**Background**

We supply rehabilitation equipment to clinics, which lend it to stroke patients for practice at home. We need a soft robotic rehabilitation glove for the right hand, size L, that closes and opens a weak hand. Clinics reopen their tenders every year, so a set may cost at most 40 euros to make, and bought parts should be common types.

**Goals**

- Fit hands 157 to 178 mm long and 69 to 89 mm wide.
- Bend each finger by 70° at the knuckle, 90° at the middle joint and 60° at the end joint; bend the thumb by 45° and 60°.
- Press with 1.5 N at the tip of a straight finger.
- Open a hand that resists with 0.08 N m at every joint.
- Close and open fully within 10 s.
- Let the therapist leave out any digit.
- Follow the radio signal of our sensing glove on the sound hand.

**Constraints**

- Volume: 20,000 sets a year.
- Mass: at most 200 g on the hand and 700 g for the set.
- Whatever need not be on the hand may stand on a table 0.7 m from the wrist, within 150 x 130 x 65 mm with nothing plugged in. It must survive a fall from that table.
- Supply: 1.4 h on a charge, from an ordinary 5 V USB-C lead.
- A spastic finger may pull with 17 N along its length. The glove needn't open it, but must not break.
- No joint may be bent backward. Loss of power must free the hand.
- Environment: indoors, against sweating skin.
- The maker is a small-appliance moulder with a sewing room. Its machines can't sew around rigid parts, and its presses take no unscrewing moulds.

# The design

**Two torques and a pull**

The brief comes down to three loads. The knuckle hinge of a long finger will lie about 108 mm behind the fingertip, so 1.5 N at a straight tip needs 0.16 N m there. Opening needs 0.08 N m at every joint. A spastic finger adds 17 N along its length, which the parts must survive.

Cords are the obvious drive. On a 10 mm lever, 0.16 N m takes 16 N on a long finger. With the shorter thumb and little finger, the five pull with nearly 70 N, all anchored round a weak wrist. A cord also only pulls, so opening needs a second set. An air bellows over each joint pushes and pulls, and a strip beneath it takes its thrust back within the finger. I choose air.

The bellows measures 21 mm over its crests and 15.2 mm at its roots, with a 0.4 mm wall. Its mean area is π/12 × (20.2² + 20.2 × 14.4 + 14.4²) = 237 mm², which gives 14.2 N at 60 kPa. The strip doesn't stretch, so the joint folds about its middle, 11.6 mm from the bellows' axis: 14.2 N × 11.6 mm = 0.165 N m. That just covers the knuckle.

Return springs could open the hand, but they would take 0.08 N m from every closing stroke and leave 0.8 N at the tip. I use vacuum instead. At 30 kPa it pulls with 7.1 N, or 0.082 N m. I estimate that the folds cave in at about 40 kPa, so a relief valve holds the vacuum at 30 and the pressure at 65 kPa.

**Bending only where the finger bends**

One long corrugated tube a finger would have few parts, but it would also bend over the bones, and thumb, little finger and long fingers would need three lengths. I put separate bellows over the joints, with stiff saddles between them. Two lengths then serve all 13 places: nine short ones with nine folds and four long ones with twelve. The knuckle's 80° stretches a short one by 11.6 × 1.40 = 16 mm, or 1.8 mm a fold. The middle joint's 100° needs 20 mm, which would be 2.2 mm a fold on nine folds and is 1.7 mm on twelve.

The bellows are blow-moulded in soft PVC, since no core could be drawn from such folds. The mould's grooves are as wide as they are deep, 2.9 mm, so that the parison can fill them. The necks are bonded over tapered spigots on moulded ABS blocks.

Each strip, or carrier, is moulded TPU, 17 mm wide and 0.8 mm thick. Blocks snap into its eyes with barbed studs. Its weakest section is the tongue that links it to its neighbour, where 5.7 × 0.8 = 4.6 mm² carries 14.2 N, or 3 MPa. A pressurised bellows would bow away from its carrier, so an ABS guide ties it down after every three folds: 30 guides, all alike. Spurs on the backs of guides and blocks meet when the digit is straight. Vacuum then presses them together instead of bending the joint backward.

The 17 N acts 9.7 mm from the studs' seat. At the tip cap the studs stand 5.5 mm apart along the finger, so the front one bears 17 × 9.7 / 5.5 = 30 N. I expect it to pull out at about 40 N.

**Sewn flat, then fitted with hard parts**

Wrap and backing are 2 mm fabric and the finger pockets 1.5 mm, all cut with steel-rule dies, which are cheap at this volume. Because the machines can't sew around rigid parts, only the flexible carriers go on early. They are bonded and tacked while the finger backs lie flat, and then the pockets are overlocked shut. Everything rigid goes on afterward.

**One pump and five taps**

An electric valve for each digit would be convenient. But even if it drew its 0.9 W only to shut a digit off, leaving out three would add 2.7 W to the 6.7 W that the set draws, and a 9.6 Wh cell would then last 1.0 h. Five hand-turned stopcocks draw nothing and cost less. Each has a PP body and an HDPE key in an NBR liner, whose wall is squeezed from 1.65 to 1.3 mm so that it seals and holds its setting. A tap that only shut would keep its air after a loss of power, and hold the finger bent. So a groove runs down the key, 2.5 mm wide and 0.7 mm deep, and opens the bellows to the room when the lever stands across the tube. There the liner springs back by 1.65 − 1.3 = 0.35 mm, which leaves about half the depth free. The groove opens just before the key's bore closes, so that no setting of the lever traps air.

A distributor in a flat ABS manifold on the back of the wrist feeds the four fingers. A fifth outlet at the same 18.2 mm pitch would stretch the 80 mm box to 98 mm, wider than the widest hand, so the thumb branches off at a fork. The manifold is screwed to a PA6 keeper that lies in a stitched tunnel of the wrist band. The 6 x 4 mm tubes are pushed over barbs or bonded in, and all screws are tapping screws, so no mould has to unscrew.

The bellows hold 450 mm × 237 mm² = 107 mL and sweep about 50 mL more. Filling them to 60 kPa takes 157 × 1.6 − 107 = 144 mL of free air, and the hose a little more. A common diaphragm pump with a 370 motor gives 4 L/min, or 67 mL/s, when unloaded. Its flow falls toward its 80 kPa limit, so I allow 4.4 s for closing. Two three-port valves swap its outlet and inlet. A third valve stands open without current and vents the glove.

**What stands on the table**

Pump, valves and an 18650 cell lie in the lower ABS housing, with the board above them under a smoked acrylic window. The pump sits in foam against two padded posts, and foam pads hold the cell down. The leads leave the board in a loop at one edge, so the lid lies open beside the base with everything plugged in. Four screws from below give access. The power key cuts pump and valves through its own chip, whatever the controller does. No wire runs to the hand, only one hose, whose acetal plug should pull out at about 15 N.

**Order of work**

First come the sewing and the carriers, then the keeper slides into its tunnel. The manifold and four finger rows are built as one harness and tested for leaks before they are pressed on. The keeper's screws, face plate, thumb row, fork and hose follow, and the pump unit is plugged in last. A worn row can be pulled off stud by stud; whether the eyes survive that is to be tested.

**Against the brief**

- Hand size: missed on the narrowest hands, and to be tested on the others. The glove is 196 mm long, which leaves 18 mm spare on the longest hand and 39 mm on the shortest. On the narrowest hands the hook patch may miss its loop facing. Before release, the wing that carries the patch must end sooner; how much is to be fitted on hands 69 and 89 mm wide. The model doesn't have the shorter wing yet.
- Bending: missed at the little finger's end joint, which its tip cap splints. Driving it would take a shorter kind of bellows with its own mould, if one fits there at all: may this joint stay straight? The other joints are laid out for 80°, 100° and 70°, and the thumb's for 50° and 70°; what a hand reaches is to be tested.
- Tip force: to be tested. On paper it is 0.165 against 0.162 N m, which leaves almost nothing for the stiffness of cloth and carriers. The working pressure, and the relief valve's 65 kPa with it, must rise by what these take.
- Opening: to be tested. On paper it is 0.082 against 0.08 N m, and depends on a relief valve that holds its 30 kPa closely: its specification must rule out anything under 29.1 kPa. A stiffer hand stays partly closed.
- Cycle: timed at 4.4 + 3.4 + 2 × 0.6 = 9.0 s; whether the hand completes its travel in that time is to be tested.
- Leaving out a digit: by its stopcock, once a test shows that the liner seals beside the key's groove.
- Radio: a receiver is on the board; to be tested. It can only start timed strokes of all open digits together: is that enough?
- Mass: estimated at 170 g on the hand and 596 g in all; to be weighed.
- Table unit: met, at 136 x 117 x 57 mm over its sockets against 150 x 130 x 65 mm, with about 0.8 m of hose for the 0.7 m. The fall is to be tested, and so are the touch keys, which must sense across a 6 mm gap as well as the window and housing; if they can't, spring electrodes must bridge it.
- Running time: 9.6 Wh / 6.7 W = 1.4 h on paper. The controller stops at 3.4 V, so this is to be tested, though two valves rest while the glove opens. If it falls short, the cell must be larger.
- Charging: met, through a 5 V USB-C socket that draws 0.5 A and has the 5k1 resistors an ordinary lead needs.
- Sweating skin: not shown. The fabrics aren't specified yet; they and the adhesives must be chosen for skin contact and sweat, then tested.
- 17 N pull: 30 N on a stud that I expect to hold 40 N; to be tested.
- Backward bending: the spurs butt at 0° as drawn. How far their tolerances and the soft carrier let a joint pass it must be worked out, then tried.
- Loss of power: met for every digit whose stopcock is open, by the third valve. A shut stopcock has already opened its bellows to the room through the groove in its key. Whether the liner leaves this groove free, and still seals beside it, is to be tested.
- Common bought parts: met for pump, valves, cell and tube; missed for the cross with the two-way relief valve, which still needs a second source.
- 40 euros: not costed. One pump, hand-turned taps, timed strokes without sensors, and two bellows lengths serve it, but parts and labour must be priced before release.

design.py (build123d, millimetres) builds the pieces and their assembly, and ends with product, the parts list, where each made piece names the folder of its shop programs. Its other words: bodies: what moves as one, the first standing still; joins: how the copies of a body hold; joints: a tree, each at 0 in the pose drawn; stops: copies that meet at the end of a range; followers: pushed along until they touch; cables: drawn only; order: each copy with the way it comes from, and how far; show: about six seconds of the product at work; slings: cloth or cord fast to two bodies; limbs: a latch, tab or flap that bends as part of its piece; yearly: how many are made in a year; spec: the ratings, loads, sizes and flows of such a product; drives: what moves each axis; tools: tool points with their payload. Part 1 of 3:

FILE: design.py
"""Soft pneumatic rehabilitation glove, right hand, size L, lying spread on its back, with its hose and pump unit."""

import functools
import math
from typing import NamedTuple

from build123d import *


# ---------------------------------------------------------------- levels above the floor
AIR_Z = 12.5  # axis of the bellows
TUBE_RISE = 2  # stopcocks and manifold lie so much nearer the cloth, which leaves the levers standing free
FOOT_RISE = 12  # axis of the bellows to the cloth
CLOTH_T = 2  # wrap and backing
FACING_T = 1  # wrist band and loop facing on the outer face
TUBE_Z = AIR_Z + TUBE_RISE
CLOTH_Z = AIR_Z + FOOT_RISE
SKIN_Z = CLOTH_Z + CLOTH_T

# ---------------------------------------------------------------- wrap; outlines are corners (x, y, radius)
SEAM_Y, SEAM_SLOPE = 81.5, -0.08  # cross seam
WRAP_EDGE = [(-63.5, 92), (-96, 55, 150), (-153, 15, 28), (-141, -30, 22), (-90, -9, 58), (-27, 5, 68), (20, -7, 100),
             (109, -57, 40), (148, -9, 36), (112, 46, 100), (94, 77.5)]
BINDING_W, BINDING_T, BINDING_FOLD = 8, 0.8, 1.5
HOOK_LINE = [(-114, 46), (-100, -12)]
HOOK_PITCH, HOOK_SIZE, HOOK_H = 1.8, 1.1, 0.3
WING_SEAM = [(96, 53), (75, 7), (63, -18)]
UPPER_ROW = [(-107, 20.5), (-63, 31), (-26, 42, 70), (22, 32, 120), (75, 6.5)]
LOWER_ROW = [(-103.5, 6.5), (-63, 15.5), (-26, 26, 70), (20, 16, 120), (68, -9)]
BAND_MARGIN = 2
LABEL_W, LABEL_H, LABEL_AT, LABEL_ANGLE = 14, 14, (-6, 16), -8
THREAD_H, THREAD_W = 0.3, 0.7
ZIGZAG_PITCH, ZIGZAG_W = 4.6, 4
TACK_PITCH, TACK_L = 1.6, 8  # the zigzag closes up to a bar tack at each end of the binding
CROSS_SEAM_ENDS = (-56, 85.5)
OVERLOCK_PITCH, OVERLOCK_BITE = 2.3, 1.7
LOCKSTITCH_PITCH = 2.5


# ---------------------------------------------------------------- digits
class Digit(NamedTuple):
    tip: tuple  # end of the pocket
    angle: float  # from +y toward the little finger
    length: float  # of the pocket's sides
    tip_w: float
    mouth_w: float
    height: float
    tongue: float  # the crown of the mouth stands so much further back
    root: tuple  # edges of the backing across the mouth
    cap: float  # fingertip to the face of the tip cap
    skew: float  # of the bellows row against the pocket
    joints: tuple  # from the hand outward: name, spans of its bellows, degrees of flexion


SHORT, LONG = 3, 4
CAP_AT, LITTLE_CAP_AT = 10.5, 14.5
FINGER = (("MCP", SHORT, 80), ("PIP", LONG, 100), ("DIP", SHORT, 70))
DIGITS = {
    "Thumb": Digit((100.5, 130), -28, 49, 29, 36, 18, 9, (-17.5, 17.5), CAP_AT, 0, (("MCP", SHORT, 50), ("IP", SHORT, 70))),
    "Index": Digit((36, 186), -5.5, 56, 27, 28, 17, 7, (-13.5, 9), CAP_AT, 3, FINGER),
    "Middle": Digit((-2.5, 195.5), 3, 62, 28, 26.5, 17, 6, (-11.5, 11.5), CAP_AT, 1, FINGER),
    "Ring": Digit((-39, 187.5), 13.5, 60, 26.5, 24.5, 16, 6, (-10, 10.5), CAP_AT, -4.5, FINGER),
    # its cap lies over the end joint, which it splints; the bellows bend PIP and MCP, 36 and 74 mm from the tip
    "Little": Digit((-59, 165), 13.5, 53, 24, 25.5, 15, 5, (-12.5, 10), LITTLE_CAP_AT, -2.5, FINGER[:2]),
}
FINGERS = ("Little", "Ring", "Middle", "Index")
LONG_FINGERS = [name for name, d in DIGITS.items() if len(d.joints) == 3]
POCKET_T, POCKET_NOSE, POCKET_RISE = 1.5, 12.5, 24  # wall; depth of the tip's round in plan and from the side
POCKET_FULLNESS, POCKET_RUN_OUT, SEAM_LAND = 0.85, 14, 0.4
STITCH_SLOPE, STITCH_REACH = 62, 2.8
SKEW_ABOUT = 45
SLOT_W = 3.5
SLOT_ENDS = [(-34.5, 111.5), (-12, 119), (14.5, 118)]
LITTLE_EDGE = (-62.5, 98, 20)
WEB_CORNERS = [(39, 88.5, 9.5), (50, 88.5), (55, 88.5, 8)]  # between index and thumb
FLAP_EDGES = [-65, -35.5, -12, 14.5, 45]  # the backing folds with each finger between two of these

# ---------------------------------------------------------------- actuators
# A groove of the blow mould is 2.9 deep and 2.9 wide, and a fold's wall is 2.3 times as long as its pitch.
CREST_D, ROOT_D, FOLD_PITCH, CREST_R, ROOT_R, BELLOWS_T = 21, 15.2, 3.3, 1.3, 0.2, 0.4
SPAN_FOLDS, LAND_L = 3, 0.8  # a guide is clipped and bonded onto the land between two spans, and keeps it round under vacuum
SPAN_L = SPAN_FOLDS * FOLD_PITCH
# Each neck is pushed over a tapered spigot, with 2 N, and bonded: the taper's root stretches it by 0.2, and the gap at the tip holds the adhesive.
NECK_L, NECK_T, SPIGOT_TIP, SPIGOT_ROOT, SPIGOT_BORE = 3, 0.5, 13.9, 14.4, 11.6
BLOCK_W, BLOCK_WALL, BLOCK_DRAFT, BLOCK_R, INNER_R, BLOCK_WEB = 21, 1.4, 0.6, 2.2, 0.5, 1
SADDLE_L, END_L = 2 * NECK_L + BLOCK_WEB, NECK_L + BLOCK_WALL
SPUR_W, SPUR_L = 12, SPAN_L / 2  # the spurs on the backs of blocks and guides butt when the digit is straight, and keep it from bending backward
GUIDE_T, GUIDE_PLAY, GUIDE_THROAT = 1.1, 0.1, 8.6
TOE_STUD, TOE_W = 5.5, 8  # ahead of the tip cap's face
PLATE_STUD, PLATE_W, GUSSET_H = 11.5, 15, 5  # behind the inlet block's face

# A carrier strip lies under each bellows and takes its thrust back, so that no bond carries it. Blocks and guides snap into its eyes with barbed studs.
# A stud pulls out at about 40 N. A guide puts 4 N on each of its two; 17 N along the row puts 15 N on the inlet block's rear one and 30 N on the cap's front one.
CARRIER_W, CARRIER_T, CARRIER_END, CARRIER_PLAY = 17, 0.8, 2.6, 0.3
EYE_D, EYE_H, EYE_LIP, EYE_ROOM = 4.8, 2.3, 1.1, 3.4
STUD_X, STUD_D, STUD_HEAD, STUD_COLLAR = 6, 2.2, 3.1, 3
SOLE_RISE = FOOT_RISE - EYE_H
TAIL_L = 19  # the root carrier goes on so far behind the inlet block's face; 17 N lifts the bond with 1 N a mm of its width, a third of what peels it
CARRIERS = {"Root": SHORT, "Middle": LONG, "Tip": SHORT, "Little": LONG}
# A pocket pulls on its carriers at its two ends, and they are sewn there: the toe through the seam at the fingertip, and a span at the mouth.
TOE_ENDS = {"Tip": CAP_AT + 0.8, "Little": LITTLE_CAP_AT}  # ahead of the cap's face; the toes of the longer digits show beyond their tips
MOUTH_SPANS = {"Middle": 3, "Tip": 0, "Little": 0}  # counted from the hand
NEEDLE_HOLE, MOUTH_HOLES, TOE_HOLES, TOE_TACK_AT = 1.1, (-5, 0, 5), (-2, 2), 1.7
# Each joint folds about the middle of its carrier, the layer that keeps its length. So the stroke is the same on a hand:
# as the way over the knuckles grows, the finger slides back in its pocket's spare length and the wrap gives.
BEND_RISE = FOOT_RISE - CARRIER_T / 2
WORK_KPA, RELIEF_KPA, VACUUM_KPA = 60, 65, 30  # the folds would cave in at 40 kPa of vacuum
CLOSE_S = 4.4  # the opening stroke lasts 3.4 s, and the vent valve stands open for 0.6 s before each stroke

# ---------------------------------------------------------------- air fittings
TUBE_D, TUBE_BORE = 6, 4
BARB_L, BARB_SHANK, BARB_D, BARB_NOSE, BARB_BORE = 6.5, 4.5, 4.9, 4, 2.1
PIN_DRAFT = 0.7
TUBE_SEAT, TUBE_SEAT_L, INLET_TUBE_L = 6.1, 4, 10  # the inlet tube is bonded into its block
BARREL_D, BARREL_BORE, BARREL_MOUTH, BARREL_FLOOR, BARREL_END, BARREL_HOLE = 11.4, 8.6, -5.4, 4, 5.2, 5.3
COCK_ROOT = BARREL_D / 2 + 0.5
KEY_D, COCK_DRAFT = 6, 0.5
# The greased key turns in a rubber liner whose wall it squeezes by 21%. This seals it and holds its setting with about 55 N mm, 6 N at the lever's tip.
LINER_D, LINER_BORE, LINER_L, LINER_PORT, LINER_RIB, LINER_RIB_END = 8.9, 5.6, 5.6, 2.5, 1.2, 1
LEVER_L, LEVER_W, LEVER_TIP, LEVER_H, LEVER_LIFT, STEM_D = 18, 3, 2.4, 7, 0.2, 6.6
LUG_H, LUG_SPAN = 1.4, 40
# A groove of this depth runs down the key to its nose, and opens the bellows to the room when the lever stands across the tube.
# It is as wide as the liner's port, so that it opens just before the bore closes.
KEY_VENT = 0.7
KEY_BEAD, KEY_NOSE, KEY_PLAY, KEY_HOLLOW, KEY_WEB = 0.2, 2, 0.2, 2.8, 1.1
COCK_TURN = 90

MANIFOLD_AT, MANIFOLD_ANGLE = (-1, 17.5), -4  # it lies along the wrist band
MANIFOLD_EDGE = [(-37, -16, 6), (37, -16, 6), (41, -2, 40), (39, 13, 7), (0, 16, 140), (-39, 13, 7), (-41, -2, 40)]
MANIFOLD_WALL, MANIFOLD_DRAFT = 1.8, 2
PEDESTAL_H, BAND_SQUEEZE = 0.8, 0.2  # only the pedestal is clamped to the band, which curves round the wrist under the manifold's ends
BASE_H, COVER_H = CLOTH_Z - FACING_T + BAND_SQUEEZE - PEDESTAL_H - TUBE_Z, 7
MANIFOLD_SCREWS = [(-35.9, 3), (35.9, 3)]
MANIFOLD_HEAD = 3.8  # above the tubes' plane: the seat of these screws' heads
# The keeper lies in the tunnel between the band's two stitch rows. Its bosses pass through the band, and two screws draw them into the base.
KEEPER_L, KEEPER_W, KEEPER_T, KEEPER_Y, KEEPER_BOSS = 46, 8, 0.9, 9, 5
KEEPER_SEAT, KEEPER_HEAD, WELL_FLOOR = 4, -3.4, 1.5  # above the tubes' plane: the bosses' ends and the screws' heads; their points face the wrist, and stay inside the keeper
FACE_INSET, FACE_T, FACE_PLAY = 2.4, 0.3, 0.15
RAIL_Y, RAIL_D, RAIL_BORE, RAIL_L = -8, 8.8, 5.6, 68  # the distributor's cross tube
OUTLET_PITCH = 18.2
OUTLETS = [(k - 1.5) * OUTLET_PITCH for k in range(4)]
KEEPER_SCREWS = [(side * OUTLET_PITCH, KEEPER_Y) for side in (-1, 1)]
HOSE_PORT = 14
PORT_ROOT = 5  # rail axis to the root of a barb
RAIL_CRADLES = (1 - RAIL_L / 2, RAIL_L / 2 - 1)
STOPPER_L, STOPPER_HEAD, STOPPER_PLAY = 2.5, 1.4, 0.15
NOTCH_W, NOTCH_H = 11, 6.4
PINCH_D = 5.7  # base and cover pinch the wrist tube onto its barb's shank, and take the hose's pull
FORK_AT, FORK_ANGLE, FORK_PITCH, FORK_L = (2.5, -45), -12, 6.8, 8  # the two tubes at the wrist join in it
FORK_Z, LYING_Z = TUBE_Z - FORK_PITCH / 2, TUBE_D / 2 + 0.1
WRIST_WAY = [(9, -17, TUBE_Z)]
THUMB_WAY = [(44.5, 16, 13), (38, -3, 9.5), (22, -13, 8), (11, -22, FORK_Z - FORK_PITCH / 2)]
GUARD_D, GUARD_L, GUARD_END = 7, 10, (20, -14)  # a sleeve on the thumb tube, where the wrist edge rubs
HOSE_WAY = [(-12, -116, 40), (-312, -120, 52), (-312, -8, 52), (-198, -8, 48), (-198, -108, 48), (-296, -108, 30), (-255, -22, 50)]

SEAL_D, SEAL_CORD, SEAL_AT = 5, 2, 5.5  # O-ring 5 x 2
PLUG_D, PLUG_L, PLUG_GROOVE_W = 7.8, 9, 2.7
GRIP_D, GRIP_CORE, GRIP_RIBS, GRIP_RIB_W, GRIP_PITCH = 12, 8, 4, 2, 3.6
GRIP_L = (GRIP_RIBS - 1) * GRIP_PITCH + GRIP_RIB_W
SOCKET_BORE, SOCKET_D, SOCKET_FLANGE, SOCKET_FLANGE_T, SOCKET_DEPTH = 8.4, 11.4, 15, 1.5, 9.5
DETENT_D, DETENT_FROM, DETENT_TO, DETENT_RAMP = 8.1, 2, 3.4, 0.6  # the greased O-ring clicks in behind this bead; the air pushes the plug with 3.6 N

# ---------------------------------------------------------------- pump unit, in its own frame
UNIT_AT = (-255, 100)
CASE_L, CASE_W, CASE_H, CASE_R, CASE_WALL, CASE_DRAFT, CASE_EDGE = 135, 115, 57, 28, 3, 4, 5.5
FOOT_D, FOOT_H = 10, 2
SPLIT_Z = 28  # the halves meet here, and pump, valves and sockets are centred at this height
FLOOR_Z = FOOT_H + CASE_WALL
TONGUE_W, TONGUE_H = 1.3, 1.5
CASE_PLAY, SEAT_PLAY = 0.3, 0.15  # a side: round tongue and window, and round what lies in a cradle or notch
WINDOW_L, WINDOW_W, WINDOW_R, WINDOW_T = 119, 99, 20, 2
CEILING_Z = CASE_H - WINDOW_T - 2.5
KEYS = [(k * 16, -25) for k in range(-2, 3)]  # mode, plus, power, minus, start and pause
KEY_DISH_D, KEY_DISH = 11, 0.4
DISPLAY_AT, DISPLAY_OPENING = (0, 13), (52, 21)
TOWERS = [(sx * 50, sy * 40) for sx in (-1, 1) for sy in (-1, 1)]
TOWER_Z, TOWER_D, TOWER_BORE, TOWER_FLOOR = 41, 9.2, 6.2, 2.5
FEET = [(sx * 35, sy * 41) for sx in (-1, 1) for sy in (-1, 1)]
RIB_T, RIB_DRAFT = 1.2, 0.5
VENTS = [(k * 5, -22) for k in range(-3, 4)]
VENT_L, VENT_W = 18, 2
BOARD_L, BOARD_W, BOARD_T, BOARD_Z, BOARD_R = 86, 70, 1.6, 44.9, 3
BOARD_HOLE_D = 2.7
BOARD_HOLES = [(sx * 38, sy * 30) for sx in (-1, 1) for sy in (-1, 1)]
PUMP_AT = (16, 27.5)  # face of the pump head; the inlet lies over the outlet
PUMP_HEAD_D, PUMP_HEAD_L, MOTOR_D, MOTOR_L, NOZZLE_PITCH = 30, 27, 24.4, 31, 12
FOAM_SQUEEZE = 0.3
SLEEVE_T, SLEEVE_L, SLEEVE_RIBS = 2, 16, (-6, 0, 6)  # half of the motor's can stays bare to shed its heat
SLEEVE_X = PUMP_AT[0] - PUMP_HEAD_L - 1 - SLEEVE_L / 2
SEAT_D = MOTOR_D + 2 * SLEEVE_T * (1 - FOAM_SQUEEZE)
CLAMP_W, CLAMP_T, CLAMP_SPAN, SCREW_HOLE, CLAMP_CORE_Z = 10, 2, 38, 3.4, 18
VALVE_Y, VALVE_XS = -30, (-23.5, 41.5)  # side ports of the pressure and the suction valve
VALVE_HEAD, VALVE_COIL, VALVE_W, VALVE_H = 7, 18, 15, 13
TEE_ARM = 4.5
DUMP_Y, DUMP_L, DUMP_W, DUMP_H, DUMP_TAB = -11, 20, 10, 8, 2.5  # the vent valve, which stands open when it has no current
DUMP_CRADLES = (-8.5, 6)
UNDERPASS_Z = 20.5  # the pressure tube passes under the vent valve
CELL_X, CELL_D, CELL_L = 52.5, 18.6, 67  # protected 18650 cell
CELL_Z = FLOOR_Z + 1 + CELL_D / 2
CELL_YS = (-19, 19)  # a cradle under it, a foam pad and a post of the upper housing over it; two screw towers stop its ends
PAD_T, PAD_L, PAD_SPAN, POST_L, POST_W = 3, 10, 70, 11, 8
STOP_OFFSET, STOP_W, STOP_GUSSET = 9.5, 8, 11  # a padded post each side of the nozzles stops the pump's head in a fall
USB_W, USB_H, USB_L = 10, 4.6, 11  # USB Type-C receptacle: mouth 8.34 x 2.56
UNIT_BEND = 14  # the tube kinks at 12
HEADERS = {"Pump": (-32, 6), "Pressure valve": (-39, -17), "Suction valve": (-32, -12.5), "Vent valve": (-39, -8), "Cell": (-39, 1), "USB socket": (-32, -3.5)}
HEADER_H, HEADER_PITCH = 8, 2  # JST PH
USB_HEADER, USB_HEADER_H, USB_HEADER_PITCH = (7.4, 5.75, 7), 9.8, 2.5  # JST XH: the plug that brings 5 V fits no other header
LEAD_D, LEAD_BEND, PUMP_TAB, VALVE_TAB = 1.2, 4, 8, 3
# All leads leave the board's left edge in a loop, so that the upper housing lies open beside the lower like a book, with its plugs on top.
LOOP_X, LOOP_TOP, LOOP_Z, LEAD_Z = -60, 32, 7, 41
SMALL_SCREW, CASE_SCREW = 2.2, 2.9  # pan-head tapping screws, in pilots of 0.8 d


# ---------------------------------------------------------------- outlines and paths
def seam(x):
    return (x, SEAM_Y + SEAM_SLOPE * x)


def course(corners, closed=False, heights=None):
    """Lines through the corners, each rounded by its radius."""
    points, edges, turns = [Vector(*c[:2], z) for c, z in zip(corners, heights or [0] * len(corners))], [], []
    for k, (c, p) in enumerate(zip(corners, points)):
        if len(c) < 3:
            turns.append((p, p))
            continue
        u, v = (points[k - 1] - p).normalized(), (points[(k + 1) % len(points)] - p).normalized()
        half = math.radians(u.get_angle(v)) / 2
        a, b = p + u * (c[2] / math.tan(half)), p + v * (c[2] / math.tan(half))
        turns.append((a, b, p + (u + v).normalized() * (c[2] / math.sin(half) - c[2])))
    for k, s in enumerate(turns):
        if len(s) == 3:
            edges.append(Edge.make_three_point_arc(s[0], s[2], s[1]))
        if closed or k < len(turns) - 1:
            edges.append(Edge.make_line(s[1], turns[(k + 1) % len(turns)][0]))
    return Wire(edges)


def patch(corners):
    face = Face(course(corners, closed=True))
    return face if face.normal_at().Z > 0 else -face


def moved_left(corners, by, closed=False):
    """The same course, moved to its left."""
    points, out = [Vector(*c[:2]) for c in corners], []
    for k, (c, p) in enumerate(zip(corners, points)):
        u = (p - points[k - 1] if k or closed else points[1] - p).normalized()
        v = (points[(k + 1) % len(points)] - p).normalized() if k < len(points) - 1 or closed else u
        q = p + Vector(-u.Y - v.Y, u.X + v.X) * (by / (1 + u.dot(v)))
        out.append((q.X, q.Y, *(r - math.copysign(by, by * u.cross(v).Z) for r in c[2:])))
    return out


def left_of(a, b, reach=400):
    """All that lies to the left of the line from a to b."""
    a, way = Vector(*a), (Vector(*b) - Vector(*a)).normalized() * reach
    left = Vector(-way.Y, way.X)
    return patch([tuple(p)[:2] for p in (a - way, a + way, a + way + left, a - way + left)])


def stations(path, pitch, start=0.0, end=0.0):
    """Evenly spaced places along a path, x along it and y to its left."""
    run = path.length - start - end
    count = max(round(run / pitch), 1)
    spots = [(start + run * k / count) / path.length for k in range(count + 1)]
    return [Location(path @ t, (0, 0, math.degrees(math.atan2((path % t).Y, (path % t).X)))) for t in spots]


def strand(places, middles, widths):
    """A length of thread through the places; its offsets to the left and its widths repeat in turn."""
    side = lambda sign: [tuple((p * Pos(0, middles[k % len(middles)] + sign * widths[k % len(widths)] / 2)).position)[:2] for k, p in enumerate(places)]
    return patch(side(-1) + side(1)[::-1])


def zigzag(places):
    return strand(places, (-ZIGZAG_W / 2, ZIGZAG_W / 2), (2 * THREAD_W,))


def turned(profile, axis=Axis.Z):
    """A solid of revolution from corners (radius, height), about Z or Y."""
    with BuildPart() as part:
        with BuildSketch(Plane.XZ if axis == Axis.Z else Plane.XY):
            add(patch(profile))
        revolve(axis=axis)
    return part.part


def toward(at, way):
    return Plane(origin=at, z_dir=way).location


ON_BASE = (Align.CENTER, Align.CENTER, Align.MIN)
HANGING = (Align.CENTER, Align.CENTER, Align.MAX)
BELOW_SEAM = left_of(seam(1), seam(0))
INSIDE_FOLD = moved_left(WRAP_EDGE, BINDING_FOLD)
INSIDE_BINDING = patch(moved_left(WRAP_EDGE, BINDING_W))
MANIFOLD = Location((*MANIFOLD_AT, TUBE_Z), (0, 0, MANIFOLD_ANGLE))


# ---------------------------------------------------------------- wrap
def make_wrap():
    with BuildPart() as wrap:
        with BuildSketch():
            add(patch(INSIDE_FOLD))
            add(BELOW_SEAM, mode=Mode.INTERSECT)
        extrude(amount=CLOTH_T)
    return wrap.part


def make_binding():
    edge = course(WRAP_EDGE)
    with BuildPart() as binding:
        with BuildSketch(Plane(origin=edge @ 0, x_dir=Vector(0, 0, 1).cross(edge % 0), z_dir=edge % 0)):
            low, high, fold = -BINDING_T, CLOTH_T + BINDING_T, CLOTH_T / 2 + BINDING_T - 0.2
            add(patch([(BINDING_W, low), (BINDING_W, 0), (BINDING_FOLD, 0), (BINDING_FOLD, CLOTH_T),
                       (BINDING_W, CLOTH_T), (BINDING_W, high), (0, high, fold), (0, low, fold)]))
        sweep(path=edge)
    return binding.part


def make_hook_patch():
    with BuildSketch() as outline:
        add(INSIDE_BINDING)
        add(left_of(*HOOK_LINE), mode=Mode.SUBTRACT)
    face = outline.face()
    rows = Location(face.center(), (0, 0, -28))
    hooks = [rows * Pos((i + j % 2 / 2) * HOOK_PITCH, j * HOOK_PITCH * 0.8) for i in range(-18, 19) for j in range(-20, 21)]
    with BuildPart() as tape:
        extrude(face, amount=BINDING_T - HOOK_H)
        with Locations([h for h in hooks if face.is_inside(h.position) and face.outer_wire().distance_to(h.position) > HOOK_SIZE]):
            Box(HOOK_SIZE, HOOK_SIZE * 0.7, BINDING_T, align=ON_BASE)
    return tape.part


def beyond_wing_seam():
    return left_of(*moved_left([WING_SEAM[0], WING_SEAM[-1]], -BAND_MARGIN - 1))


def make_loop_facing():
    # the hook patch closes on it
    with BuildPart() as facing:
        with BuildSketch():
            add(INSIDE_BINDING)
            add(beyond_wing_seam(), mode=Mode.INTERSECT)
        extrude(amount=FACING_T)
    return facing.part


def make_wrist_band():
    # held by the two stitch rows; it carries the manifold
    with BuildPart() as band:
        with BuildSketch():
            add(patch(moved_left(LOWER_ROW, -BAND_MARGIN) + moved_left(UPPER_ROW, BAND_MARGIN)[::-1]))
            add(beyond_wing_seam(), mode=Mode.SUBTRACT)
            with Locations([tuple((MANIFOLD * Pos(x, y)).position)[:2] for x, y in KEEPER_SCREWS]):
                Circle(KEEPER_BOSS / 2 + 0.1, mode=Mode.SUBTRACT)
        extrude(amount=FACING_T)
    return band.part


def make_label():
    with BuildPart() as label:
        with BuildSketch():
            with Locations(LABEL_AT):
                Rectangle(LABEL_W, LABEL_H, rotation=LABEL_ANGLE)
            add(INSIDE_BINDING, mode=Mode.INTERSECT)
        extrude(amount=BINDING_T - THREAD_H)
    return label.part


def make_binding_stitches():
    # of the black seams, only the thread on the skin side is drawn
    path = course(moved_left(WRAP_EDGE, BINDING_W - 1))
    rest = path.length - TACK_L
    places = [*stations(path, TACK_PITCH / 2, THREAD_W, rest)[:-1], *stations(path, ZIGZAG_PITCH / 2, TACK_L, TACK_L), *stations(path, TACK_PITCH / 2, rest, THREAD_W)[1:]]
    with BuildPart() as thread:
        extrude(zigzag(places), amount=THREAD_H)
    return thread.part


def make_cross_stitches():
    # a flat seam: two needle rows, and the cover thread between them
    path = course([seam(x) for x in CROSS_SEAM_ENDS])
    with BuildPart() as thread:
        with BuildSketch():
            add(zigzag(stations(path, ZIGZAG_PITCH / 2)))
            for side in (-1, 1):
                add(strand(stations(path, path.length), (side * ZIGZAG_W / 2,), (THREAD_W,)))
        extrude(amount=THREAD_H)
    return thread.part


def make_wrist_stitches():
    with BuildPart() as thread:
        with BuildSketch():
            for row in (UPPER_ROW, LOWER_ROW, WING_SEAM):
                add(strand(stations(course(row), LOCKSTITCH_PITCH / 3), (0,), (THREAD_W, THREAD_W, THREAD_W / 3)))
            add(INSIDE_BINDING, mode=Mode.INTERSECT)
            add(left_of(*HOOK_LINE), mode=Mode.INTERSECT)
        extrude(amount=THREAD_H)
    return thread.part


# ---------------------------------------------------------------- backing and pockets
def pocket_frame(name):
    """At the fingertip, y along the digit."""
    return Location(DIGITS[name].tip, (0, 0, DIGITS[name].angle))


def mouth(name, side):
    d = DIGITS[name]
    return tuple((pocket_frame(name) * Pos(d.root[side], -d.length)).position)[:2]


def slot_side(k, way):
    x, y = SLOT_ENDS[k]
    return [(x, y), (x + way * SLOT_W / 2, y, SLOT_W / 2 - 0.6)]


def free_edges(name):
    """The backing's overlocked edges at a digit: the right one up to the pocket's mouth, and the left one down from it."""
    if name == "Thumb":
        return [mouth(name, 1)], [mouth(name, 0), WEB_CORNERS[2], WEB_CORNERS[1]]
    k = FINGERS.index(name)
    right = slot_side(k, -1) if k < 3 else [WEB_CORNERS[1], WEB_CORNERS[0]]
    left = slot_side(k - 1, 1)[::-1] if k else [LITTLE_EDGE, INSIDE_FOLD[0]]
    return right + [mouth(name, 1)], [mouth(name, 0)] + left


@functools.cache
def make_backing():
    edges = [corner for name in DIGITS for edge in free_edges(name) for corner in edge if corner not in (*SLOT_ENDS, WEB_CORNERS[1])]
    with BuildPart() as backing:
        with BuildSketch():
            add(patch([INSIDE_FOLD[-2][:2], INSIDE_FOLD[-1], *edges, INSIDE_FOLD[1][:2]]))
            add(BELOW_SEAM, mode=Mode.SUBTRACT)
        extrude(amount=CLOTH_T)
    return backing.part


def make_panel_overlock(name):
    right, left = free_edges(name)
    runs = [stations(course(left), OVERLOCK_PITCH, 2, 4 if name == "Little" else OVERLOCK_PITCH / 2)]
    if name != "Thumb":
        runs.insert(0, stations(course(right), OVERLOCK_PITCH, OVERLOCK_PITCH / 2, 2))
    with BuildPart() as thread:
        for run in runs:
            with Locations([p * Pos(0, (OVERLOCK_BITE - THREAD_H) / 2, CLOTH_T / 2) for p in run]):
                Box(THREAD_W + 0.2, OVERLOCK_BITE + THREAD_H, CLOTH_T + 2 * THREAD_H)
            extrude(strand(run, (OVERLOCK_BITE / 4,), (THREAD_W / 2,)), amount=-THREAD_H)
        if len(runs) == 2:
            # it crosses the backing as the seam to the finger back
            ends = [tuple((p * Pos(0, OVERLOCK_BITE / 4)).position)[:2] for p in (runs[0][-1], runs[1][0])]
            extrude(strand(stations(course(ends), OVERLOCK_PITCH), (0,), (THREAD_W / 2,)), amount=-THREAD_H)
        add(make_backing(), mode=Mode.SUBTRACT)
    return thread.part


def bulge(share):
    """Height of a pocket's arch, from 0 at the seam to 1 at the crown."""
    lowest = math.sqrt(1 - POCKET_FULLNESS**2)
    return (math.sqrt(1 - (POCKET_FULLNESS * (1 - min(share, 1))) ** 2) - lowest) / (1 - lowest)


def room_sections(d):
    """Of the room for the finger: y, half width and rise of its arch."""
    nose, run = POCKET_NOSE - POCKET_T, d.length + d.tongue + POCKET_RUN_OUT
    for s in (run * (k / 18) ** 2 for k in range(1, 19)):
        width = d.tip_w + (d.mouth_w - d.tip_w) * (s - nose) / (d.length - POCKET_NOSE)
        half = (width / 2 - POCKET_T) * math.sqrt(1 - (1 - min(s / nose, 1)) ** 2)
        yield -s - POCKET_T, half, (d.height - 2 * POCKET_T - SEAM_LAND) * bulge(s / POCKET_RISE) * (0.8 + 0.2 * s / (d.length + d.tongue))


def pocket_room(d):
    spring, spots = POCKET_T + SEAM_LAND, [math.sin(k / 6 * math.asin(POCKET_FULLNESS)) / POCKET_FULLNESS for k in range(6, -7, -1)]
    with BuildPart() as room:
        for y, half, rise in room_sections(d):
            crown = Edge.make_spline([Vector(half * u, spring + rise * bulge(1 - abs(u))) for u in spots], parameters=list(range(len(spots))))
            with BuildSketch(Plane.XZ.offset(-y)):
                add(Face(Wire([crown, *course([(-half, spring), (-half, POCKET_T), (half, POCKET_T), (half, spring)]).edges()])))
        loft()
    return room.part


def pocket_seam(d):
    """The edge of that room, from the right side round the tip to the left."""
    side = [(half, y) for y, half, _ in room_sections(d)]
    points = [Vector(x, y) for x, y in side[::-1]] + [Vector(-x, y) for x, y in side]
    return Wire([Edge.make_spline(points)])


def mouth_lean(d):
    return math.degrees(math.atan(d.tongue / (d.height - POCKET_T)))


def make_pocket(name):
    d = DIGITS[name]
    lean = math.radians(mouth_lean(d))
    with BuildPart() as pocket:
        add(pocket_room(d))
        offset(amount=POCKET_T, kind=Kind.ARC)
        add(pocket_room(d), mode=Mode.SUBTRACT)
        split(bisect_by=Plane(origin=(0, -d.length, POCKET_T), z_dir=(0, math.cos(lean), math.sin(lean))), keep=Keep.TOP)
    return pocket.part


@functools.cache
def seam_stitch():
    """One loop of the overlock, from under the seam to a little way up the arch."""
    slope, top = math.radians(STITCH_SLOPE), POCKET_T + SEAM_LAND + POCKET_T * math.tan(math.radians(45 - STITCH_SLOPE / 2))
    line = [(0.6, 0), (-POCKET_T, 0, POCKET_T), (-POCKET_T, top, POCKET_T), (-POCKET_T + STITCH_REACH * math.cos(slope), top + STITCH_REACH * math.sin(slope))]
    with BuildPart() as loop:
        with BuildSketch(Plane.YZ):
            add(patch(line + moved_left(line, THREAD_H)[::-1]))
        extrude(amount=THREAD_W / 2 + 0.1, both=True)
    return loop.part


def seam_runs(name):
    """The stitches round a pocket's edge: along its right side, round its tip beyond the last joint, and along its left side."""
    bend, places = row(name)["bends"][-1], stations(pocket_seam(DIGITS[name]), OVERLOCK_PITCH)
    sides = [p for p in places if bend < -p.position.Y <= DIGITS[name].length - 1]
    return [p for p in sides if p.position.X > 0], [p for p in places if -p.position.Y <= bend], [p for p in sides if p.position.X < 0]


def overlock(run):
    with BuildPart() as thread:
        with Locations(run):
            add(seam_stitch())
        extrude(Pos(0, 0, POCKET_T + 0.05) * strand(run, (-POCKET_T - THREAD_H / 2,), (THREAD_H * 0.8,)), amount=THREAD_H)
    return thread.part


def make_tip_overlock(name):
    return overlock(seam_runs(name)[1])


def make_side_overlock(name):
    run = seam_runs(name)[0]
    return overlock([run[0].inverse() * p for p in run])


def side_seams(name):
    return [Pos(0, 0, CLOTH_Z) * pocket_frame(name) * run[0] for run in seam_runs(name)[::2]]


# ---------------------------------------------------------------- actuators
def row_frame(name):
    """On the bellows' axis under the fingertip, y along the row."""
    return Pos(0, 0, AIR_Z) * pocket_frame(name) * Pos(0, -SKEW_ABOUT) * Rot(0, 0, DIGITS[name].skew) * Pos(0, SKEW_ABOUT)


def bellows_length(spans):
    return spans * (SPAN_L + LAND_L) - LAND_L


def lands(spans):
    """Along a bellows, from its middle."""
    return [(k - spans / 2) * (SPAN_L + LAND_L) for k in range(1, spans)]


def row(name):
    """Distances behind the fingertip: the faces of tip cap and inlet block, the stopcock, and the middles of bellows and saddles from the hand outward."""
    cap = DIGITS[name].cap
    s, bends, saddles = cap, [], []
    for _, spans, _ in DIGITS[name].joints[::-1]:
        bends.insert(0, s + bellows_length(spans) / 2)
        s += bellows_length(spans) + SADDLE_L
        saddles.insert(0, s - SADDLE_L / 2)
    return {"cap": cap, "bends": bends, "saddles": saddles[1:], "inlet": s - SADDLE_L, "cock": s - SADDLE_L + END_L + INLET_TUBE_L + COCK_ROOT}


def on_row(name, s):
    return row_frame(name) * Pos(0, -s)


def on_cock(name):
    return on_row(name, row(name)["cock"]) * Pos(0, 0, TUBE_RISE)


def fold_line(spans):
    """Corners (radius, y, rounding) of a bellows' outer face, from the first shoulder to the last."""
    rise = (CREST_D - ROOT_D) / 2 - CREST_R - ROOT_R
    flank = math.acos((CREST_R + ROOT_R) / math.hypot(rise, FOLD_PITCH / 2)) - math.atan2(rise, FOLD_PITCH / 2)
    crest, root = CREST_D / 2 + CREST_R * (1 / math.sin(flank) - 1), ROOT_D / 2 - ROOT_R * (1 / math.sin(flank) - 1)
    shoulder = (ROOT_D / 2 - root) * math.tan(flank)
    folds = [(crest, k * FOLD_PITCH / 2, CREST_R) if k % 2 else (root, k * FOLD_PITCH / 2, ROOT_R) for k in range(1, 2 * SPAN_FOLDS)]
    span = [(ROOT_D / 2, shoulder, ROOT_R), *folds, (ROOT_D / 2, SPAN_L - shoulder, ROOT_R)]
    return [(r, y + k * (SPAN_L + LAND_L) - bellows_length(spans) / 2, rounding) for k in range(spans) for r, y, rounding in span]


def bellows_line(spans):
    """The outer face with both necks."""
    end = bellows_length(spans) / 2 + NECK_L
    return [(ROOT_D / 2, -end), *fold_line(spans), (ROOT_D / 2, end)]


def make_bellows(spans):
    half, outer = bellows_length(spans) / 2, bellows_line(spans)
    folds = moved_left(outer, BELLOWS_T)[1:-1]
    bore = [(ROOT_D / 2 - BELLOWS_T, half + 0.1), (ROOT_D / 2 - NECK_T, half + NECK_T), (ROOT_D / 2 - NECK_T, half + NECK_L)]
    with BuildPart() as bellows:
        with BuildSketch():
            add(patch([*outer, *bore[::-1], *folds[::-1], *[(r, -y) for r, y in bore]]))
        revolve(axis=Axis.Y)
    return bellows.part


def arch(inset=0.0):
    """Section of the blocks: a flat sole toward the carrier and a round back."""
    half, back, sole = BLOCK_W / 2 - inset, inset - AIR_Z, SOLE_RISE - inset
    return patch([(-half, back, half - 0.5), (half, back, half - 0.5), (half, sole, BLOCK_R - inset), (-half, sole, BLOCK_R - inset)])


def sole(width, thickness):
    """Section of a flange that goes on from a block's sole."""
    return patch([(-width / 2, SOLE_RISE - thickness), (width / 2, SOLE_RISE - thickness), (width / 2, SOLE_RISE), (-width / 2, SOLE_RISE)])


def across(y, way):
    """Sketch plane square to the row, looking along +y or -y, with z up."""
    return Plane(origin=(0, y, 0), x_dir=(-way, 0, 0), z_dir=(0, way, 0))


def barb_line(root):
    """Hose barb for a 6 x 4 tube, as corners (radius, height)."""
    return [(BARB_SHANK / 2 + 0.06, root), (BARB_SHANK / 2, root + BARB_L - 3.5), (BARB_D / 2, root + BARB_L - 3), (BARB_NOSE / 2, root + BARB_L)]


@functools.cache
def barb():
    return turned([(0, 0), *barb_line(0), (0, BARB_L)])


def cored(d, length):
    """A moulded hole that widens along z with its pin's draft."""
    return turned([(0, 0), (d / 2, 0), (d / 2 + length * math.tan(math.radians(PIN_DRAFT)), length), (0, length)])


@functools.cache
def block_hollow():
    """Cored into a block's face, along z: the room round the spigot, and its bore."""
    tip, bore = SPIGOT_TIP / 2, SPIGOT_BORE / 2
    with BuildPart() as hollow:
        extrude(arch(BLOCK_WALL), amount=NECK_L, taper=BLOCK_DRAFT)
        fillet(hollow.edges().group_by(Axis.Z)[-1], INNER_R)
        add(turned([(bore + 0.05, 0), (bore, NECK_L), (SPIGOT_ROOT / 2, NECK_L), (tip, 0.3), (tip - 0.2, 0)]), mode=Mode.SUBTRACT)
    return hollow.part


@functools.cache
def stud():
    """Stands on a sole, with a collar that seats on the carrier's eye."""
    neck, head, collar = STUD_D / 2, STUD_HEAD / 2, STUD_COLLAR / 2
    line = [(0, -1.2), (0.5, -1.2), (collar, -0.2), (collar, 0), (neck, 0), (neck, EYE_LIP), (head, EYE_LIP), (head, EYE_LIP + 0.3), (neck - 0.2, EYE_H), (0, EYE_H)]
    return turned([(r, SOLE_RISE + z) for r, z in line])


def pair(y=0.0):
    return [(-STUD_X, y), (STUD_X, y)]


@functools.cache
def spur():
    """A strip of the block's back that goes on over the folds, along z."""
    with BuildPart() as strip:
        with BuildSketch():
            add(arch(0.1))
            add(arch(BLOCK_WALL), mode=Mode.SUBTRACT)
            Rectangle(SPUR_W, AIR_Z, align=(Align.CENTER, Align.MAX), mode=Mode.INTERSECT)
        extrude(amount=SPUR_L, taper=BLOCK_DRAFT)
    return strip.part


def make_saddle():
    # its outer studs hold the fork of one carrier, and the middle one the tongue of the next
    with BuildPart() as saddle:
        for way in (1, -1):
            extrude(across(0, way) * arch(), amount=SADDLE_L / 2, taper=BLOCK_DRAFT)
            add(across(way * SADDLE_L / 2, -way) * block_hollow(), mode=Mode.SUBTRACT)
            add(across(way * SADDLE_L / 2, way) * spur())
        Cylinder(SPIGOT_BORE / 2, SADDLE_L, rotation=(90, 0, 0), mode=Mode.SUBTRACT)
        with Locations(*pair(), (0, 0)):
            add(stud())
    return saddle.part


def make_guide():
    # the land is pinched through its mouth, which the carrier then closes
    with BuildPart() as guide:
        with BuildSketch(across(0, 1)):
            add(arch())
            Circle((ROOT_D + GUIDE_PLAY) / 2, mode=Mode.SUBTRACT)
            Rectangle(GUIDE_THROAT, FOOT_RISE, align=(Align.CENTER, Align.MIN), mode=Mode.SUBTRACT)
        extrude(amount=GUIDE_T / 2, both=True)
        for way in (1, -1):
            add(across(way * LAND_L / 2, way) * spur())
        with Locations(pair()):
            add(stud())
    return guide.part


def make_tip_cap():
    with BuildPart() as cap:
        extrude(across(0, 1) * arch(), amount=END_L, taper=BLOCK_DRAFT)
        fillet(cap.edges().group_by(Axis.Y)[-1], BLOCK_WALL)
        extrude(across(0, 1) * sole(TOE_W, BLOCK_WALL + 0.2), amount=TOE_STUD + STUD_D, taper=BLOCK_DRAFT)
        with Locations(*pair(), (0, TOE_STUD)):
            add(stud())
        add(across(0, 1) * block_hollow(), mode=Mode.SUBTRACT)
        add(across(0, -1) * spur())
    return cap.part


def make_inlet_block():
    thick, end = BLOCK_WALL + 0.3, -PLATE_STUD - STUD_D
    with BuildPart() as block:
        with BuildSketch(across(0, -1)):
            add(sole(PLATE_W, GUSSET_H))
            add(Pos(0, -thick) * sole(PLATE_W - 2 * thick, GUSSET_H), mode=Mode.SUBTRACT)
        extrude(amount=-end, taper=BLOCK_DRAFT)
        split(bisect_by=Plane(origin=(0, end, SOLE_RISE - thick), z_dir=(0, GUSSET_H - thick, -end - END_L)), keep=Keep.TOP)
        extrude(across(0, -1) * arch(), amount=END_L, taper=BLOCK_DRAFT)
        with Locations(*pair(), (0, -PLATE_STUD)):
            add(stud())
        add(across(0, -1) * block_hollow(), mode=Mode.SUBTRACT)
        add(across(0, 1) * spur())
        with Locations(toward((0, -END_L, TUBE_RISE), (0, -1, 0))):
            seat = TUBE_SEAT / 2
            add(turned([(seat, 0), (seat + BLOCK_WALL, 0), (seat + BLOCK_WALL - 0.1, TUBE_SEAT_L), (seat + 0.3, TUBE_SEAT_L), (seat + 0.05, TUBE_SEAT_L - 0.5)]))
            Cylinder(TUBE_BORE / 2, BLOCK_WALL, align=HANGING, mode=Mode.SUBTRACT)
    return block.part


# ---------------------------------------------------------------- carriers
def carrier_kind(name, k):
    joints = DIGITS[name].joints
    return "Root" if k == 0 else "Middle" if k < len(joints) - 1 else "Tip" if joints[k][1] == SHORT else "Little"


def mouth_tack(kind):
    """Along a carrier, from its bellows' middle."""
    return (MOUTH_SPANS[kind] + 0.5 - CARRIERS[kind] / 2) * (SPAN_L + LAND_L)


def carrier_ends(kind):
    """Its right edge as corners, and the eyes of its blocks."""
    half, edge, tongue = bellows_length(CARRIERS[kind]) / 2, CARRIER_W / 2, (STUD_X - CARRIER_PLAY) / 2
    saddle = half + SADDLE_L / 2
    split_at, end = saddle - CARRIER_END - CARRIER_PLAY, saddle + CARRIER_END
    if kind == "Root":
        near, eyes = [(edge, -half - TAIL_L, 5)], [*pair(-half), (0, -half - PLATE_STUD)]
    else:
        near, eyes = [(tongue, -end, 2), (tongue, -split_at, 1), (edge, -split_at, 1)], [(0, -saddle)]
    if kind not in TOE_ENDS:
        return [*near, (edge, end, 2), (tongue + CARRIER_PLAY, end, 2), (tongue + CARRIER_PLAY, split_at, 2)], eyes + pair(saddle)
    return [*near, (edge, half + CARRIER_END, 3), (TOE_W / 2, half + TOE_ENDS[kind], 3)], [*eyes, *pair(half), (0, half + TOE_STUD)]


def carrier_eyes(kind):
    return carrier_ends(kind)[1] + [eye for y in lands(CARRIERS[kind]) for eye in pair(y)]


def eye_room():
    """Takes a stud's head, and is open toward the cloth."""
    return Pos(0, 0, SOLE_RISE + EYE_LIP) * Solid.make_cylinder(EYE_ROOM / 2, EYE_H - EYE_LIP)


def make_carrier(kind):
    right, half = carrier_ends(kind)[0], bellows_length(CARRIERS[kind]) / 2
    toe = half + (LITTLE_CAP_AT if kind == "Little" else CAP_AT) - TOE_TACK_AT
    holes = [(x, mouth_tack(kind)) for x in MOUTH_HOLES if kind in MOUTH_SPANS] + [(x, toe) for x in TOE_HOLES if kind in TOE_ENDS]
    with BuildPart() as carrier:
        with BuildSketch(Plane.XY.offset(FOOT_RISE)):
            add(patch(right + [(-x, *rest) for x, *rest in right[::-1]]))
            with Locations(holes):
                Circle(NEEDLE_HOLE / 2, mode=Mode.SUBTRACT)
        extrude(amount=-CARRIER_T)
        with Locations(carrier_eyes(kind)):
            add(turned([(STUD_D / 2, SOLE_RISE), (EYE_D / 2 - 0.1, SOLE_RISE), (EYE_D / 2, FOOT_RISE - CARRIER_T), (STUD_D / 2, FOOT_RISE - CARRIER_T)]))
            add(eye_room(), mode=Mode.SUBTRACT)
    return carrier.part


def make_tack(holes):
    # sewn like a button, through the carrier's holes and the cloth; only the thread outside the cloth is drawn
    leg = NEEDLE_HOLE - 0.2
    with BuildPart() as tack:
        with BuildSketch(Plane.XY.offset(FOOT_RISE - CARRIER_T)):
            SlotCenterToCenter(holes[-1] - holes[0], NEEDLE_HOLE)
        extrude(amount=-THREAD_H)
        with Locations([(x, 0, FOOT_RISE) for x in holes]):
            Cylinder(leg / 2, CARRIER_T, align=HANGING)
    return tack.part

# ---------------------------------------------------------------- stopcocks
def sector(inner, outer, start, span):
    with BuildSketch() as ring:
        with BuildLine():
            arcs = [CenterArc((0, 0), r, start, span) for r in (inner, outer)]
            Line(arcs[0] @ 0, arcs[1] @ 0)
            Line(arcs[0] @ 1, arcs[1] @ 1)
        make_face()
    return ring.face()


def drafted(d, z):
    """Radius of the key or its barrel, which narrow toward the nose."""
    return d / 2 - z * math.tan(math.radians(COCK_DRAFT))


def liner_ribs(start, end, width):
    """Two ribs key the liner to the barrel. They seat at their ends, so that it has room to grow both ways."""
    return [Pos(side * BARREL_BORE / 2, 0, start) * Solid.make_cone(width / 2 + 0.05, width / 2, end - start) for side in (-1, 1)]


def cock_bore():
    lead = BARREL_MOUTH + 0.8
    with BuildPart() as bore:
        add(turned([(0, BARREL_MOUTH), (drafted(BARREL_BORE, lead) + 0.3, BARREL_MOUTH), (drafted(BARREL_BORE, lead), lead), (drafted(BARREL_BORE, BARREL_FLOOR), BARREL_FLOOR),
                    (BARREL_HOLE / 2 + 0.3, BARREL_FLOOR), (BARREL_HOLE / 2, BARREL_FLOOR + 0.5), (BARREL_HOLE / 2, BARREL_END), (0, BARREL_END)]))
        add(liner_ribs(BARREL_MOUTH, LINER_RIB_END, LINER_RIB))
    return bore.part


def make_cock_body():
    with BuildPart() as body:
        add(turned([(0, BARREL_MOUTH), (BARREL_D / 2 - 0.1, BARREL_MOUTH), (BARREL_D / 2, 0), (BARREL_D / 2 - 0.1, BARREL_END), (0, BARREL_END)]))
        Cylinder(TUBE_D / 2, 2 * COCK_ROOT, rotation=(90, 0, 0))
        for way in (1, -1):
            with Locations(across(way * COCK_ROOT, way)):
                add(barb())
            # a lug of the key runs a quarter turn in each notch
            extrude(Pos(0, 0, BARREL_MOUTH) * sector(1, BARREL_D, way * 90 - LUG_SPAN / 2, LUG_SPAN + COCK_TURN), amount=LUG_H, dir=(0, 0, 1), mode=Mode.SUBTRACT)
            with Locations(across(0, way)):
                add(cored(BARB_BORE, COCK_ROOT + BARB_L), mode=Mode.SUBTRACT)
        add(cock_bore(), mode=Mode.SUBTRACT)
    return body.part


def make_cock_liner():
    half, outer, inner = LINER_L / 2, LINER_D / 2, LINER_BORE / 2
    with BuildPart() as liner:
        add(turned([(inner + 0.3, -half), (outer, -half), (outer, half - 0.4), (outer - 0.3, half), (inner, half), (inner, 0.4 - half)]))
        add(liner_ribs(-half, LINER_RIB_END, LINER_RIB))
        Cylinder(LINER_PORT / 2, BARREL_D, rotation=(90, 0, 0), mode=Mode.SUBTRACT)
    return liner.part


def key_hollows():
    """The cored rooms in the key's lever end and in its nose."""
    top, web, end = LEVER_LIFT - TUBE_Z, BARB_BORE / 2 + KEY_WEB, BARREL_END + KEY_PLAY + KEY_NOSE
    return (turned([(0, top), (KEY_HOLLOW / 2 + 0.3, top), (KEY_HOLLOW / 2 - 0.1, -web), (0, -web)]),
            turned([(0, web), (KEY_HOLLOW / 2 - 0.1, web), (KEY_HOLLOW / 2, end), (0, end)]))


def make_cock_key():
    # open when the lever lies along the tube; the bead on its hollow nose snaps through the barrel's floor
    top, seat, shoulder, end = LEVER_LIFT - TUBE_Z, BARREL_MOUTH - 0.1, BARREL_FLOOR - KEY_PLAY, BARREL_END + KEY_PLAY
    hub, neck, bead = top + LEVER_H, (BARREL_HOLE - KEY_PLAY) / 2, BARREL_HOLE / 2 + KEY_BEAD
    wing = [(-LEVER_TIP / 2, -LEVER_L / 2, 1), (LEVER_TIP / 2, -LEVER_L / 2, 1), (LEVER_W / 2, 0)]
    with BuildPart() as key:
        with BuildSketch(Plane.XY.offset(hub)):
            add(patch(wing + [(-x, -y, *r) for x, y, *r in wing]))
        extrude(amount=-LEVER_H, taper=1)
        add(turned([(0, top), (STEM_D / 2 - 0.5, top), (STEM_D / 2 - 0.1, top + 0.4), (STEM_D / 2, hub), (BARREL_D / 2, hub), (BARREL_D / 2, seat), (drafted(KEY_D, seat), seat),
                    (drafted(KEY_D, shoulder), shoulder - 0.4), (neck, shoulder), (neck, end), (bead, end), (bead, end + 0.4), (neck - 0.1, end + KEY_NOSE), (0, end + KEY_NOSE)]))
        for way in (1, -1):
            extrude(Pos(0, 0, seat) * sector(KEY_D / 2 - 0.3, BARREL_D / 2, way * 90 - LUG_SPAN / 2, LUG_SPAN), amount=LUG_H - 0.1, dir=(0, 0, 1))
        Cylinder(BARB_BORE / 2, BARREL_D, rotation=(90, 0, 0), mode=Mode.SUBTRACT)
        add(key_hollows(), mode=Mode.SUBTRACT)
        extrude(Pos(KEY_D / 2 - KEY_VENT + 2, 0, -LINER_PORT / 2) * oblong(4, LINER_PORT, 0.3), amount=BARREL_D, taper=-COCK_DRAFT, mode=Mode.SUBTRACT)
    return key.part


# ---------------------------------------------------------------- manifold
PORTS = [(x, 1) for x in OUTLETS] + [(HOSE_PORT, -1)]


def manifold_room(height, way):
    with BuildPart() as room:
        extrude(patch(moved_left(MANIFOLD_EDGE, MANIFOLD_WALL, closed=True)), amount=way * (height - MANIFOLD_WALL), taper=MANIFOLD_DRAFT)
        fillet(room.edges().group_by(Axis.Z)[-1 if way > 0 else 0], INNER_R)
    return room.part


def manifold_notches(length=10):
    with BuildPart() as notches:
        for x, side in PORTS:
            with BuildSketch(across(side * KEEPER_Y, side)):
                with Locations((-side * x, 0)):
                    if side > 0:
                        SlotOverall(NOTCH_W, NOTCH_H)
                    else:
                        Circle(PINCH_D / 2)
            extrude(amount=length)
    return notches.part


def manifold_shell(height, way, edge):
    """Half of the housing, from the tubes' plane up or down, with its notches, the distributor's cradles, and the ribs that tie its bosses to the wall."""
    ribs = [((x, RAIL_Y - 0.5), (RIB_T + 0.1, RAIL_D + 3.8)) for x in RAIL_CRADLES]
    ribs += [((x, y + 3), (RIB_T + 1, 3.4)) for x, y in KEEPER_SCREWS] + [((x + math.copysign(2, x), y), (2, RIB_T + 1)) for x, y in MANIFOLD_SCREWS]
    with BuildPart() as shell:
        extrude(patch(MANIFOLD_EDGE), amount=way * height, taper=MANIFOLD_DRAFT)
        fillet(shell.edges().group_by(Axis.Z)[-1 if way > 0 else 0], edge)
        add(manifold_room(height, way), mode=Mode.SUBTRACT)
        for at, size in ribs:
            with BuildSketch(Plane.XY.offset(way * (height - 1))):
                with Locations(at):
                    Rectangle(*size)
            extrude(amount=-way * (height - 1), taper=RIB_DRAFT)
        with Locations((0, RAIL_Y)):
            Cylinder(RAIL_D / 2 + SEAT_PLAY, RAIL_L, rotation=(0, 90, 0), mode=Mode.SUBTRACT)
        add(manifold_notches(), mode=Mode.SUBTRACT)
    return shell.part


def screw_well(bore, floor, top):
    """A cup that is open at the top, on a pillar that stands on the tubes' plane; and its hollow."""
    r, under = bore / 2, floor - math.copysign(WELL_FLOOR, floor)
    inside = top - math.copysign(WELL_FLOOR, top)
    return (turned([(0, 0), (2.6, 0), (2.7, under), (r + 1.2, under), (r + 1.35, inside), (0, inside)]),
            turned([(0, 0), (1.25, 0), (1.25, floor), (r, floor), (r + 0.1, top), (0, top)]))


def make_manifold_base():
    post, seat = screw_well(KEEPER_BOSS + 0.2, KEEPER_SEAT, BASE_H + PEDESTAL_H)
    with BuildPart() as base:
        add(manifold_shell(BASE_H, 1, 1))
        extrude(Pos(0, KEEPER_Y, BASE_H) * oblong(KEEPER_L, KEEPER_W, 3), amount=PEDESTAL_H)
        with Locations(KEEPER_SCREWS):
            add(post)
            add(seat, mode=Mode.SUBTRACT)
        with Locations(MANIFOLD_SCREWS):
            add(turned([(0, 1), (2.7, 1), (2.7, 0), (3.7, 0), (3.9, BASE_H - 1), (0, BASE_H - 1)]))
            add(turned([(0, 0), (2.7, 0), (2.7, 1), (1.25, 1), (1.25, MANIFOLD_HEAD), (2.3, MANIFOLD_HEAD), (2.45, BASE_H), (0, BASE_H)]), mode=Mode.SUBTRACT)
    return base.part


def face_outline(inset=0.0):
    return patch(moved_left(MANIFOLD_EDGE, FACE_INSET + inset, closed=True))


def make_manifold_cover():
    post, well = screw_well(4.6, KEEPER_HEAD, -COVER_H)
    with BuildPart() as cover:
        add(manifold_shell(COVER_H, -1, 1.5))
        extrude(Pos(0, 0, -COVER_H) * face_outline(), amount=FACE_T, mode=Mode.SUBTRACT)
        with Locations(KEEPER_SCREWS):
            add(post)
            add(well, mode=Mode.SUBTRACT)
        with Locations(MANIFOLD_SCREWS):
            add(turned([(0, -COVER_H + 1), (2.65, -COVER_H + 1), (2.5, 0.7), (2.2, 1), (0, 1)]))  # its end pilots in the base
            with Locations((0, 0, MANIFOLD_WALL - COVER_H)):
                add(cored(0.8 * SMALL_SCREW - 0.15, COVER_H), mode=Mode.SUBTRACT)
    return cover.part


def make_face_plate():
    # self-adhesive; it hides the keeper's screws
    with BuildPart() as plate:
        extrude(face_outline(FACE_PLAY), amount=FACE_T)
    return plate.part


def make_keeper():
    plate, boss, pilot = CLOTH_Z - TUBE_Z, KEEPER_BOSS / 2, 0.4 * SMALL_SCREW
    with BuildPart() as keeper:
        with BuildSketch(Plane.XY.offset(plate)):
            with Locations((0, KEEPER_Y)):
                SlotOverall(KEEPER_L, KEEPER_W)
        extrude(amount=KEEPER_T)
        with Locations(KEEPER_SCREWS):
            add(turned([(0, KEEPER_SEAT), (boss - 0.4, KEEPER_SEAT), (boss - 0.1, KEEPER_SEAT + 0.4), (boss, plate), (0, plate)]))
            add(turned([(0, KEEPER_SEAT), (pilot + 0.3, KEEPER_SEAT), (pilot, KEEPER_SEAT + 0.3), (pilot, plate + KEEPER_T), (0, plate + KEEPER_T)]), mode=Mode.SUBTRACT)
    return keeper.part


def rail_end(side):
    """One end of the distributor, z pointing into it."""
    return toward((side * RAIL_L / 2, 0, 0), (-side, 0, 0))


def rail_bore(side):
    r = RAIL_BORE / 2
    return rail_end(side) * turned([(0, 0), (r + 0.5, 0), (r + 0.5, STOPPER_L), (r + 0.3, STOPPER_L), (r, RAIL_L / 2), (0, RAIL_L / 2)])


def make_distributor():
    with BuildPart() as rail:
        Cylinder(RAIL_D / 2, RAIL_L, rotation=(0, 90, 0))
        for x, side in PORTS:
            with Locations(toward((x, 0, 0), (0, side, 0))):
                Cylinder(TUBE_D / 2, PORT_ROOT, align=ON_BASE)
                with Locations((0, 0, PORT_ROOT)):
                    add(barb())
                add(cored(BARB_BORE, PORT_ROOT + BARB_L), mode=Mode.SUBTRACT)
        for side in (1, -1):
            add(rail_bore(side), mode=Mode.SUBTRACT)
    return rail.part


def make_stopper():
    # solvent-cemented into each end of the distributor
    r = RAIL_BORE / 2 + 0.5 - STOPPER_PLAY / 2
    return turned([(0, -STOPPER_HEAD), (RAIL_D / 2, -STOPPER_HEAD), (RAIL_D / 2, 0), (r, 0),
                   (r, STOPPER_L - 0.6), (r - 0.3, STOPPER_L - 0.2), (r - 1.3, STOPPER_L - 0.2), (r - 1.4, 0), (0, 0)])


# ---------------------------------------------------------------- tubes and plug
FORK = Location((*FORK_AT, FORK_Z), (0, 0, FORK_ANGLE))
UNIT = Pos(*UNIT_AT)
SOCKET_Y = -CASE_W / 2 - SOCKET_FLANGE_T
SOCKET_INNER, SOCKET_ROOT = SOCKET_FLANGE_T + CASE_WALL + 0.8, SOCKET_DEPTH + 1.5


def tube_along(path, d=TUBE_D, bore=TUBE_BORE):
    with BuildPart() as tube:
        with BuildSketch(Plane(origin=path @ 0, z_dir=path % 0)):
            Circle(d / 2)
            Circle(bore / 2, mode=Mode.SUBTRACT)
        sweep(path=path)
    return tube.part


def free_length(first, second, through=()):
    """From the nose of one barb to the nose of another, each given as its root, a place whose z is the barb's way."""
    (a, u), (b, v) = [(p.position, p.z_axis.direction) for p in (first, second)]
    return Edge.make_spline([a + u * BARB_L, *map(Vector, through), b + v * BARB_L], tangents=[u, -v])


def tube_between(first, second, through=()):
    middle = free_length(first, second, through)
    return tube_along(Wire([Edge.make_line(first.position, middle @ 0), middle, Edge.make_line(middle @ 1, second.position)]))


def straight_tube(length):
    return tube_along(Edge.make_line((0, 0, 0), (0, length, 0)))


def rail_barb(x, side):
    return MANIFOLD * toward((x, RAIL_Y + side * PORT_ROOT, 0), (0, side, 0))


def cock_barb(name):
    return on_cock(name) * toward((0, -COCK_ROOT, 0), (0, -1, 0))


def fork_barb(side):
    """The upper leg, the stem or the lower leg."""
    return FORK * toward((0, 0 if side else -FORK_L, side * FORK_PITCH / 2), (0, 1 if side else -1, 0))
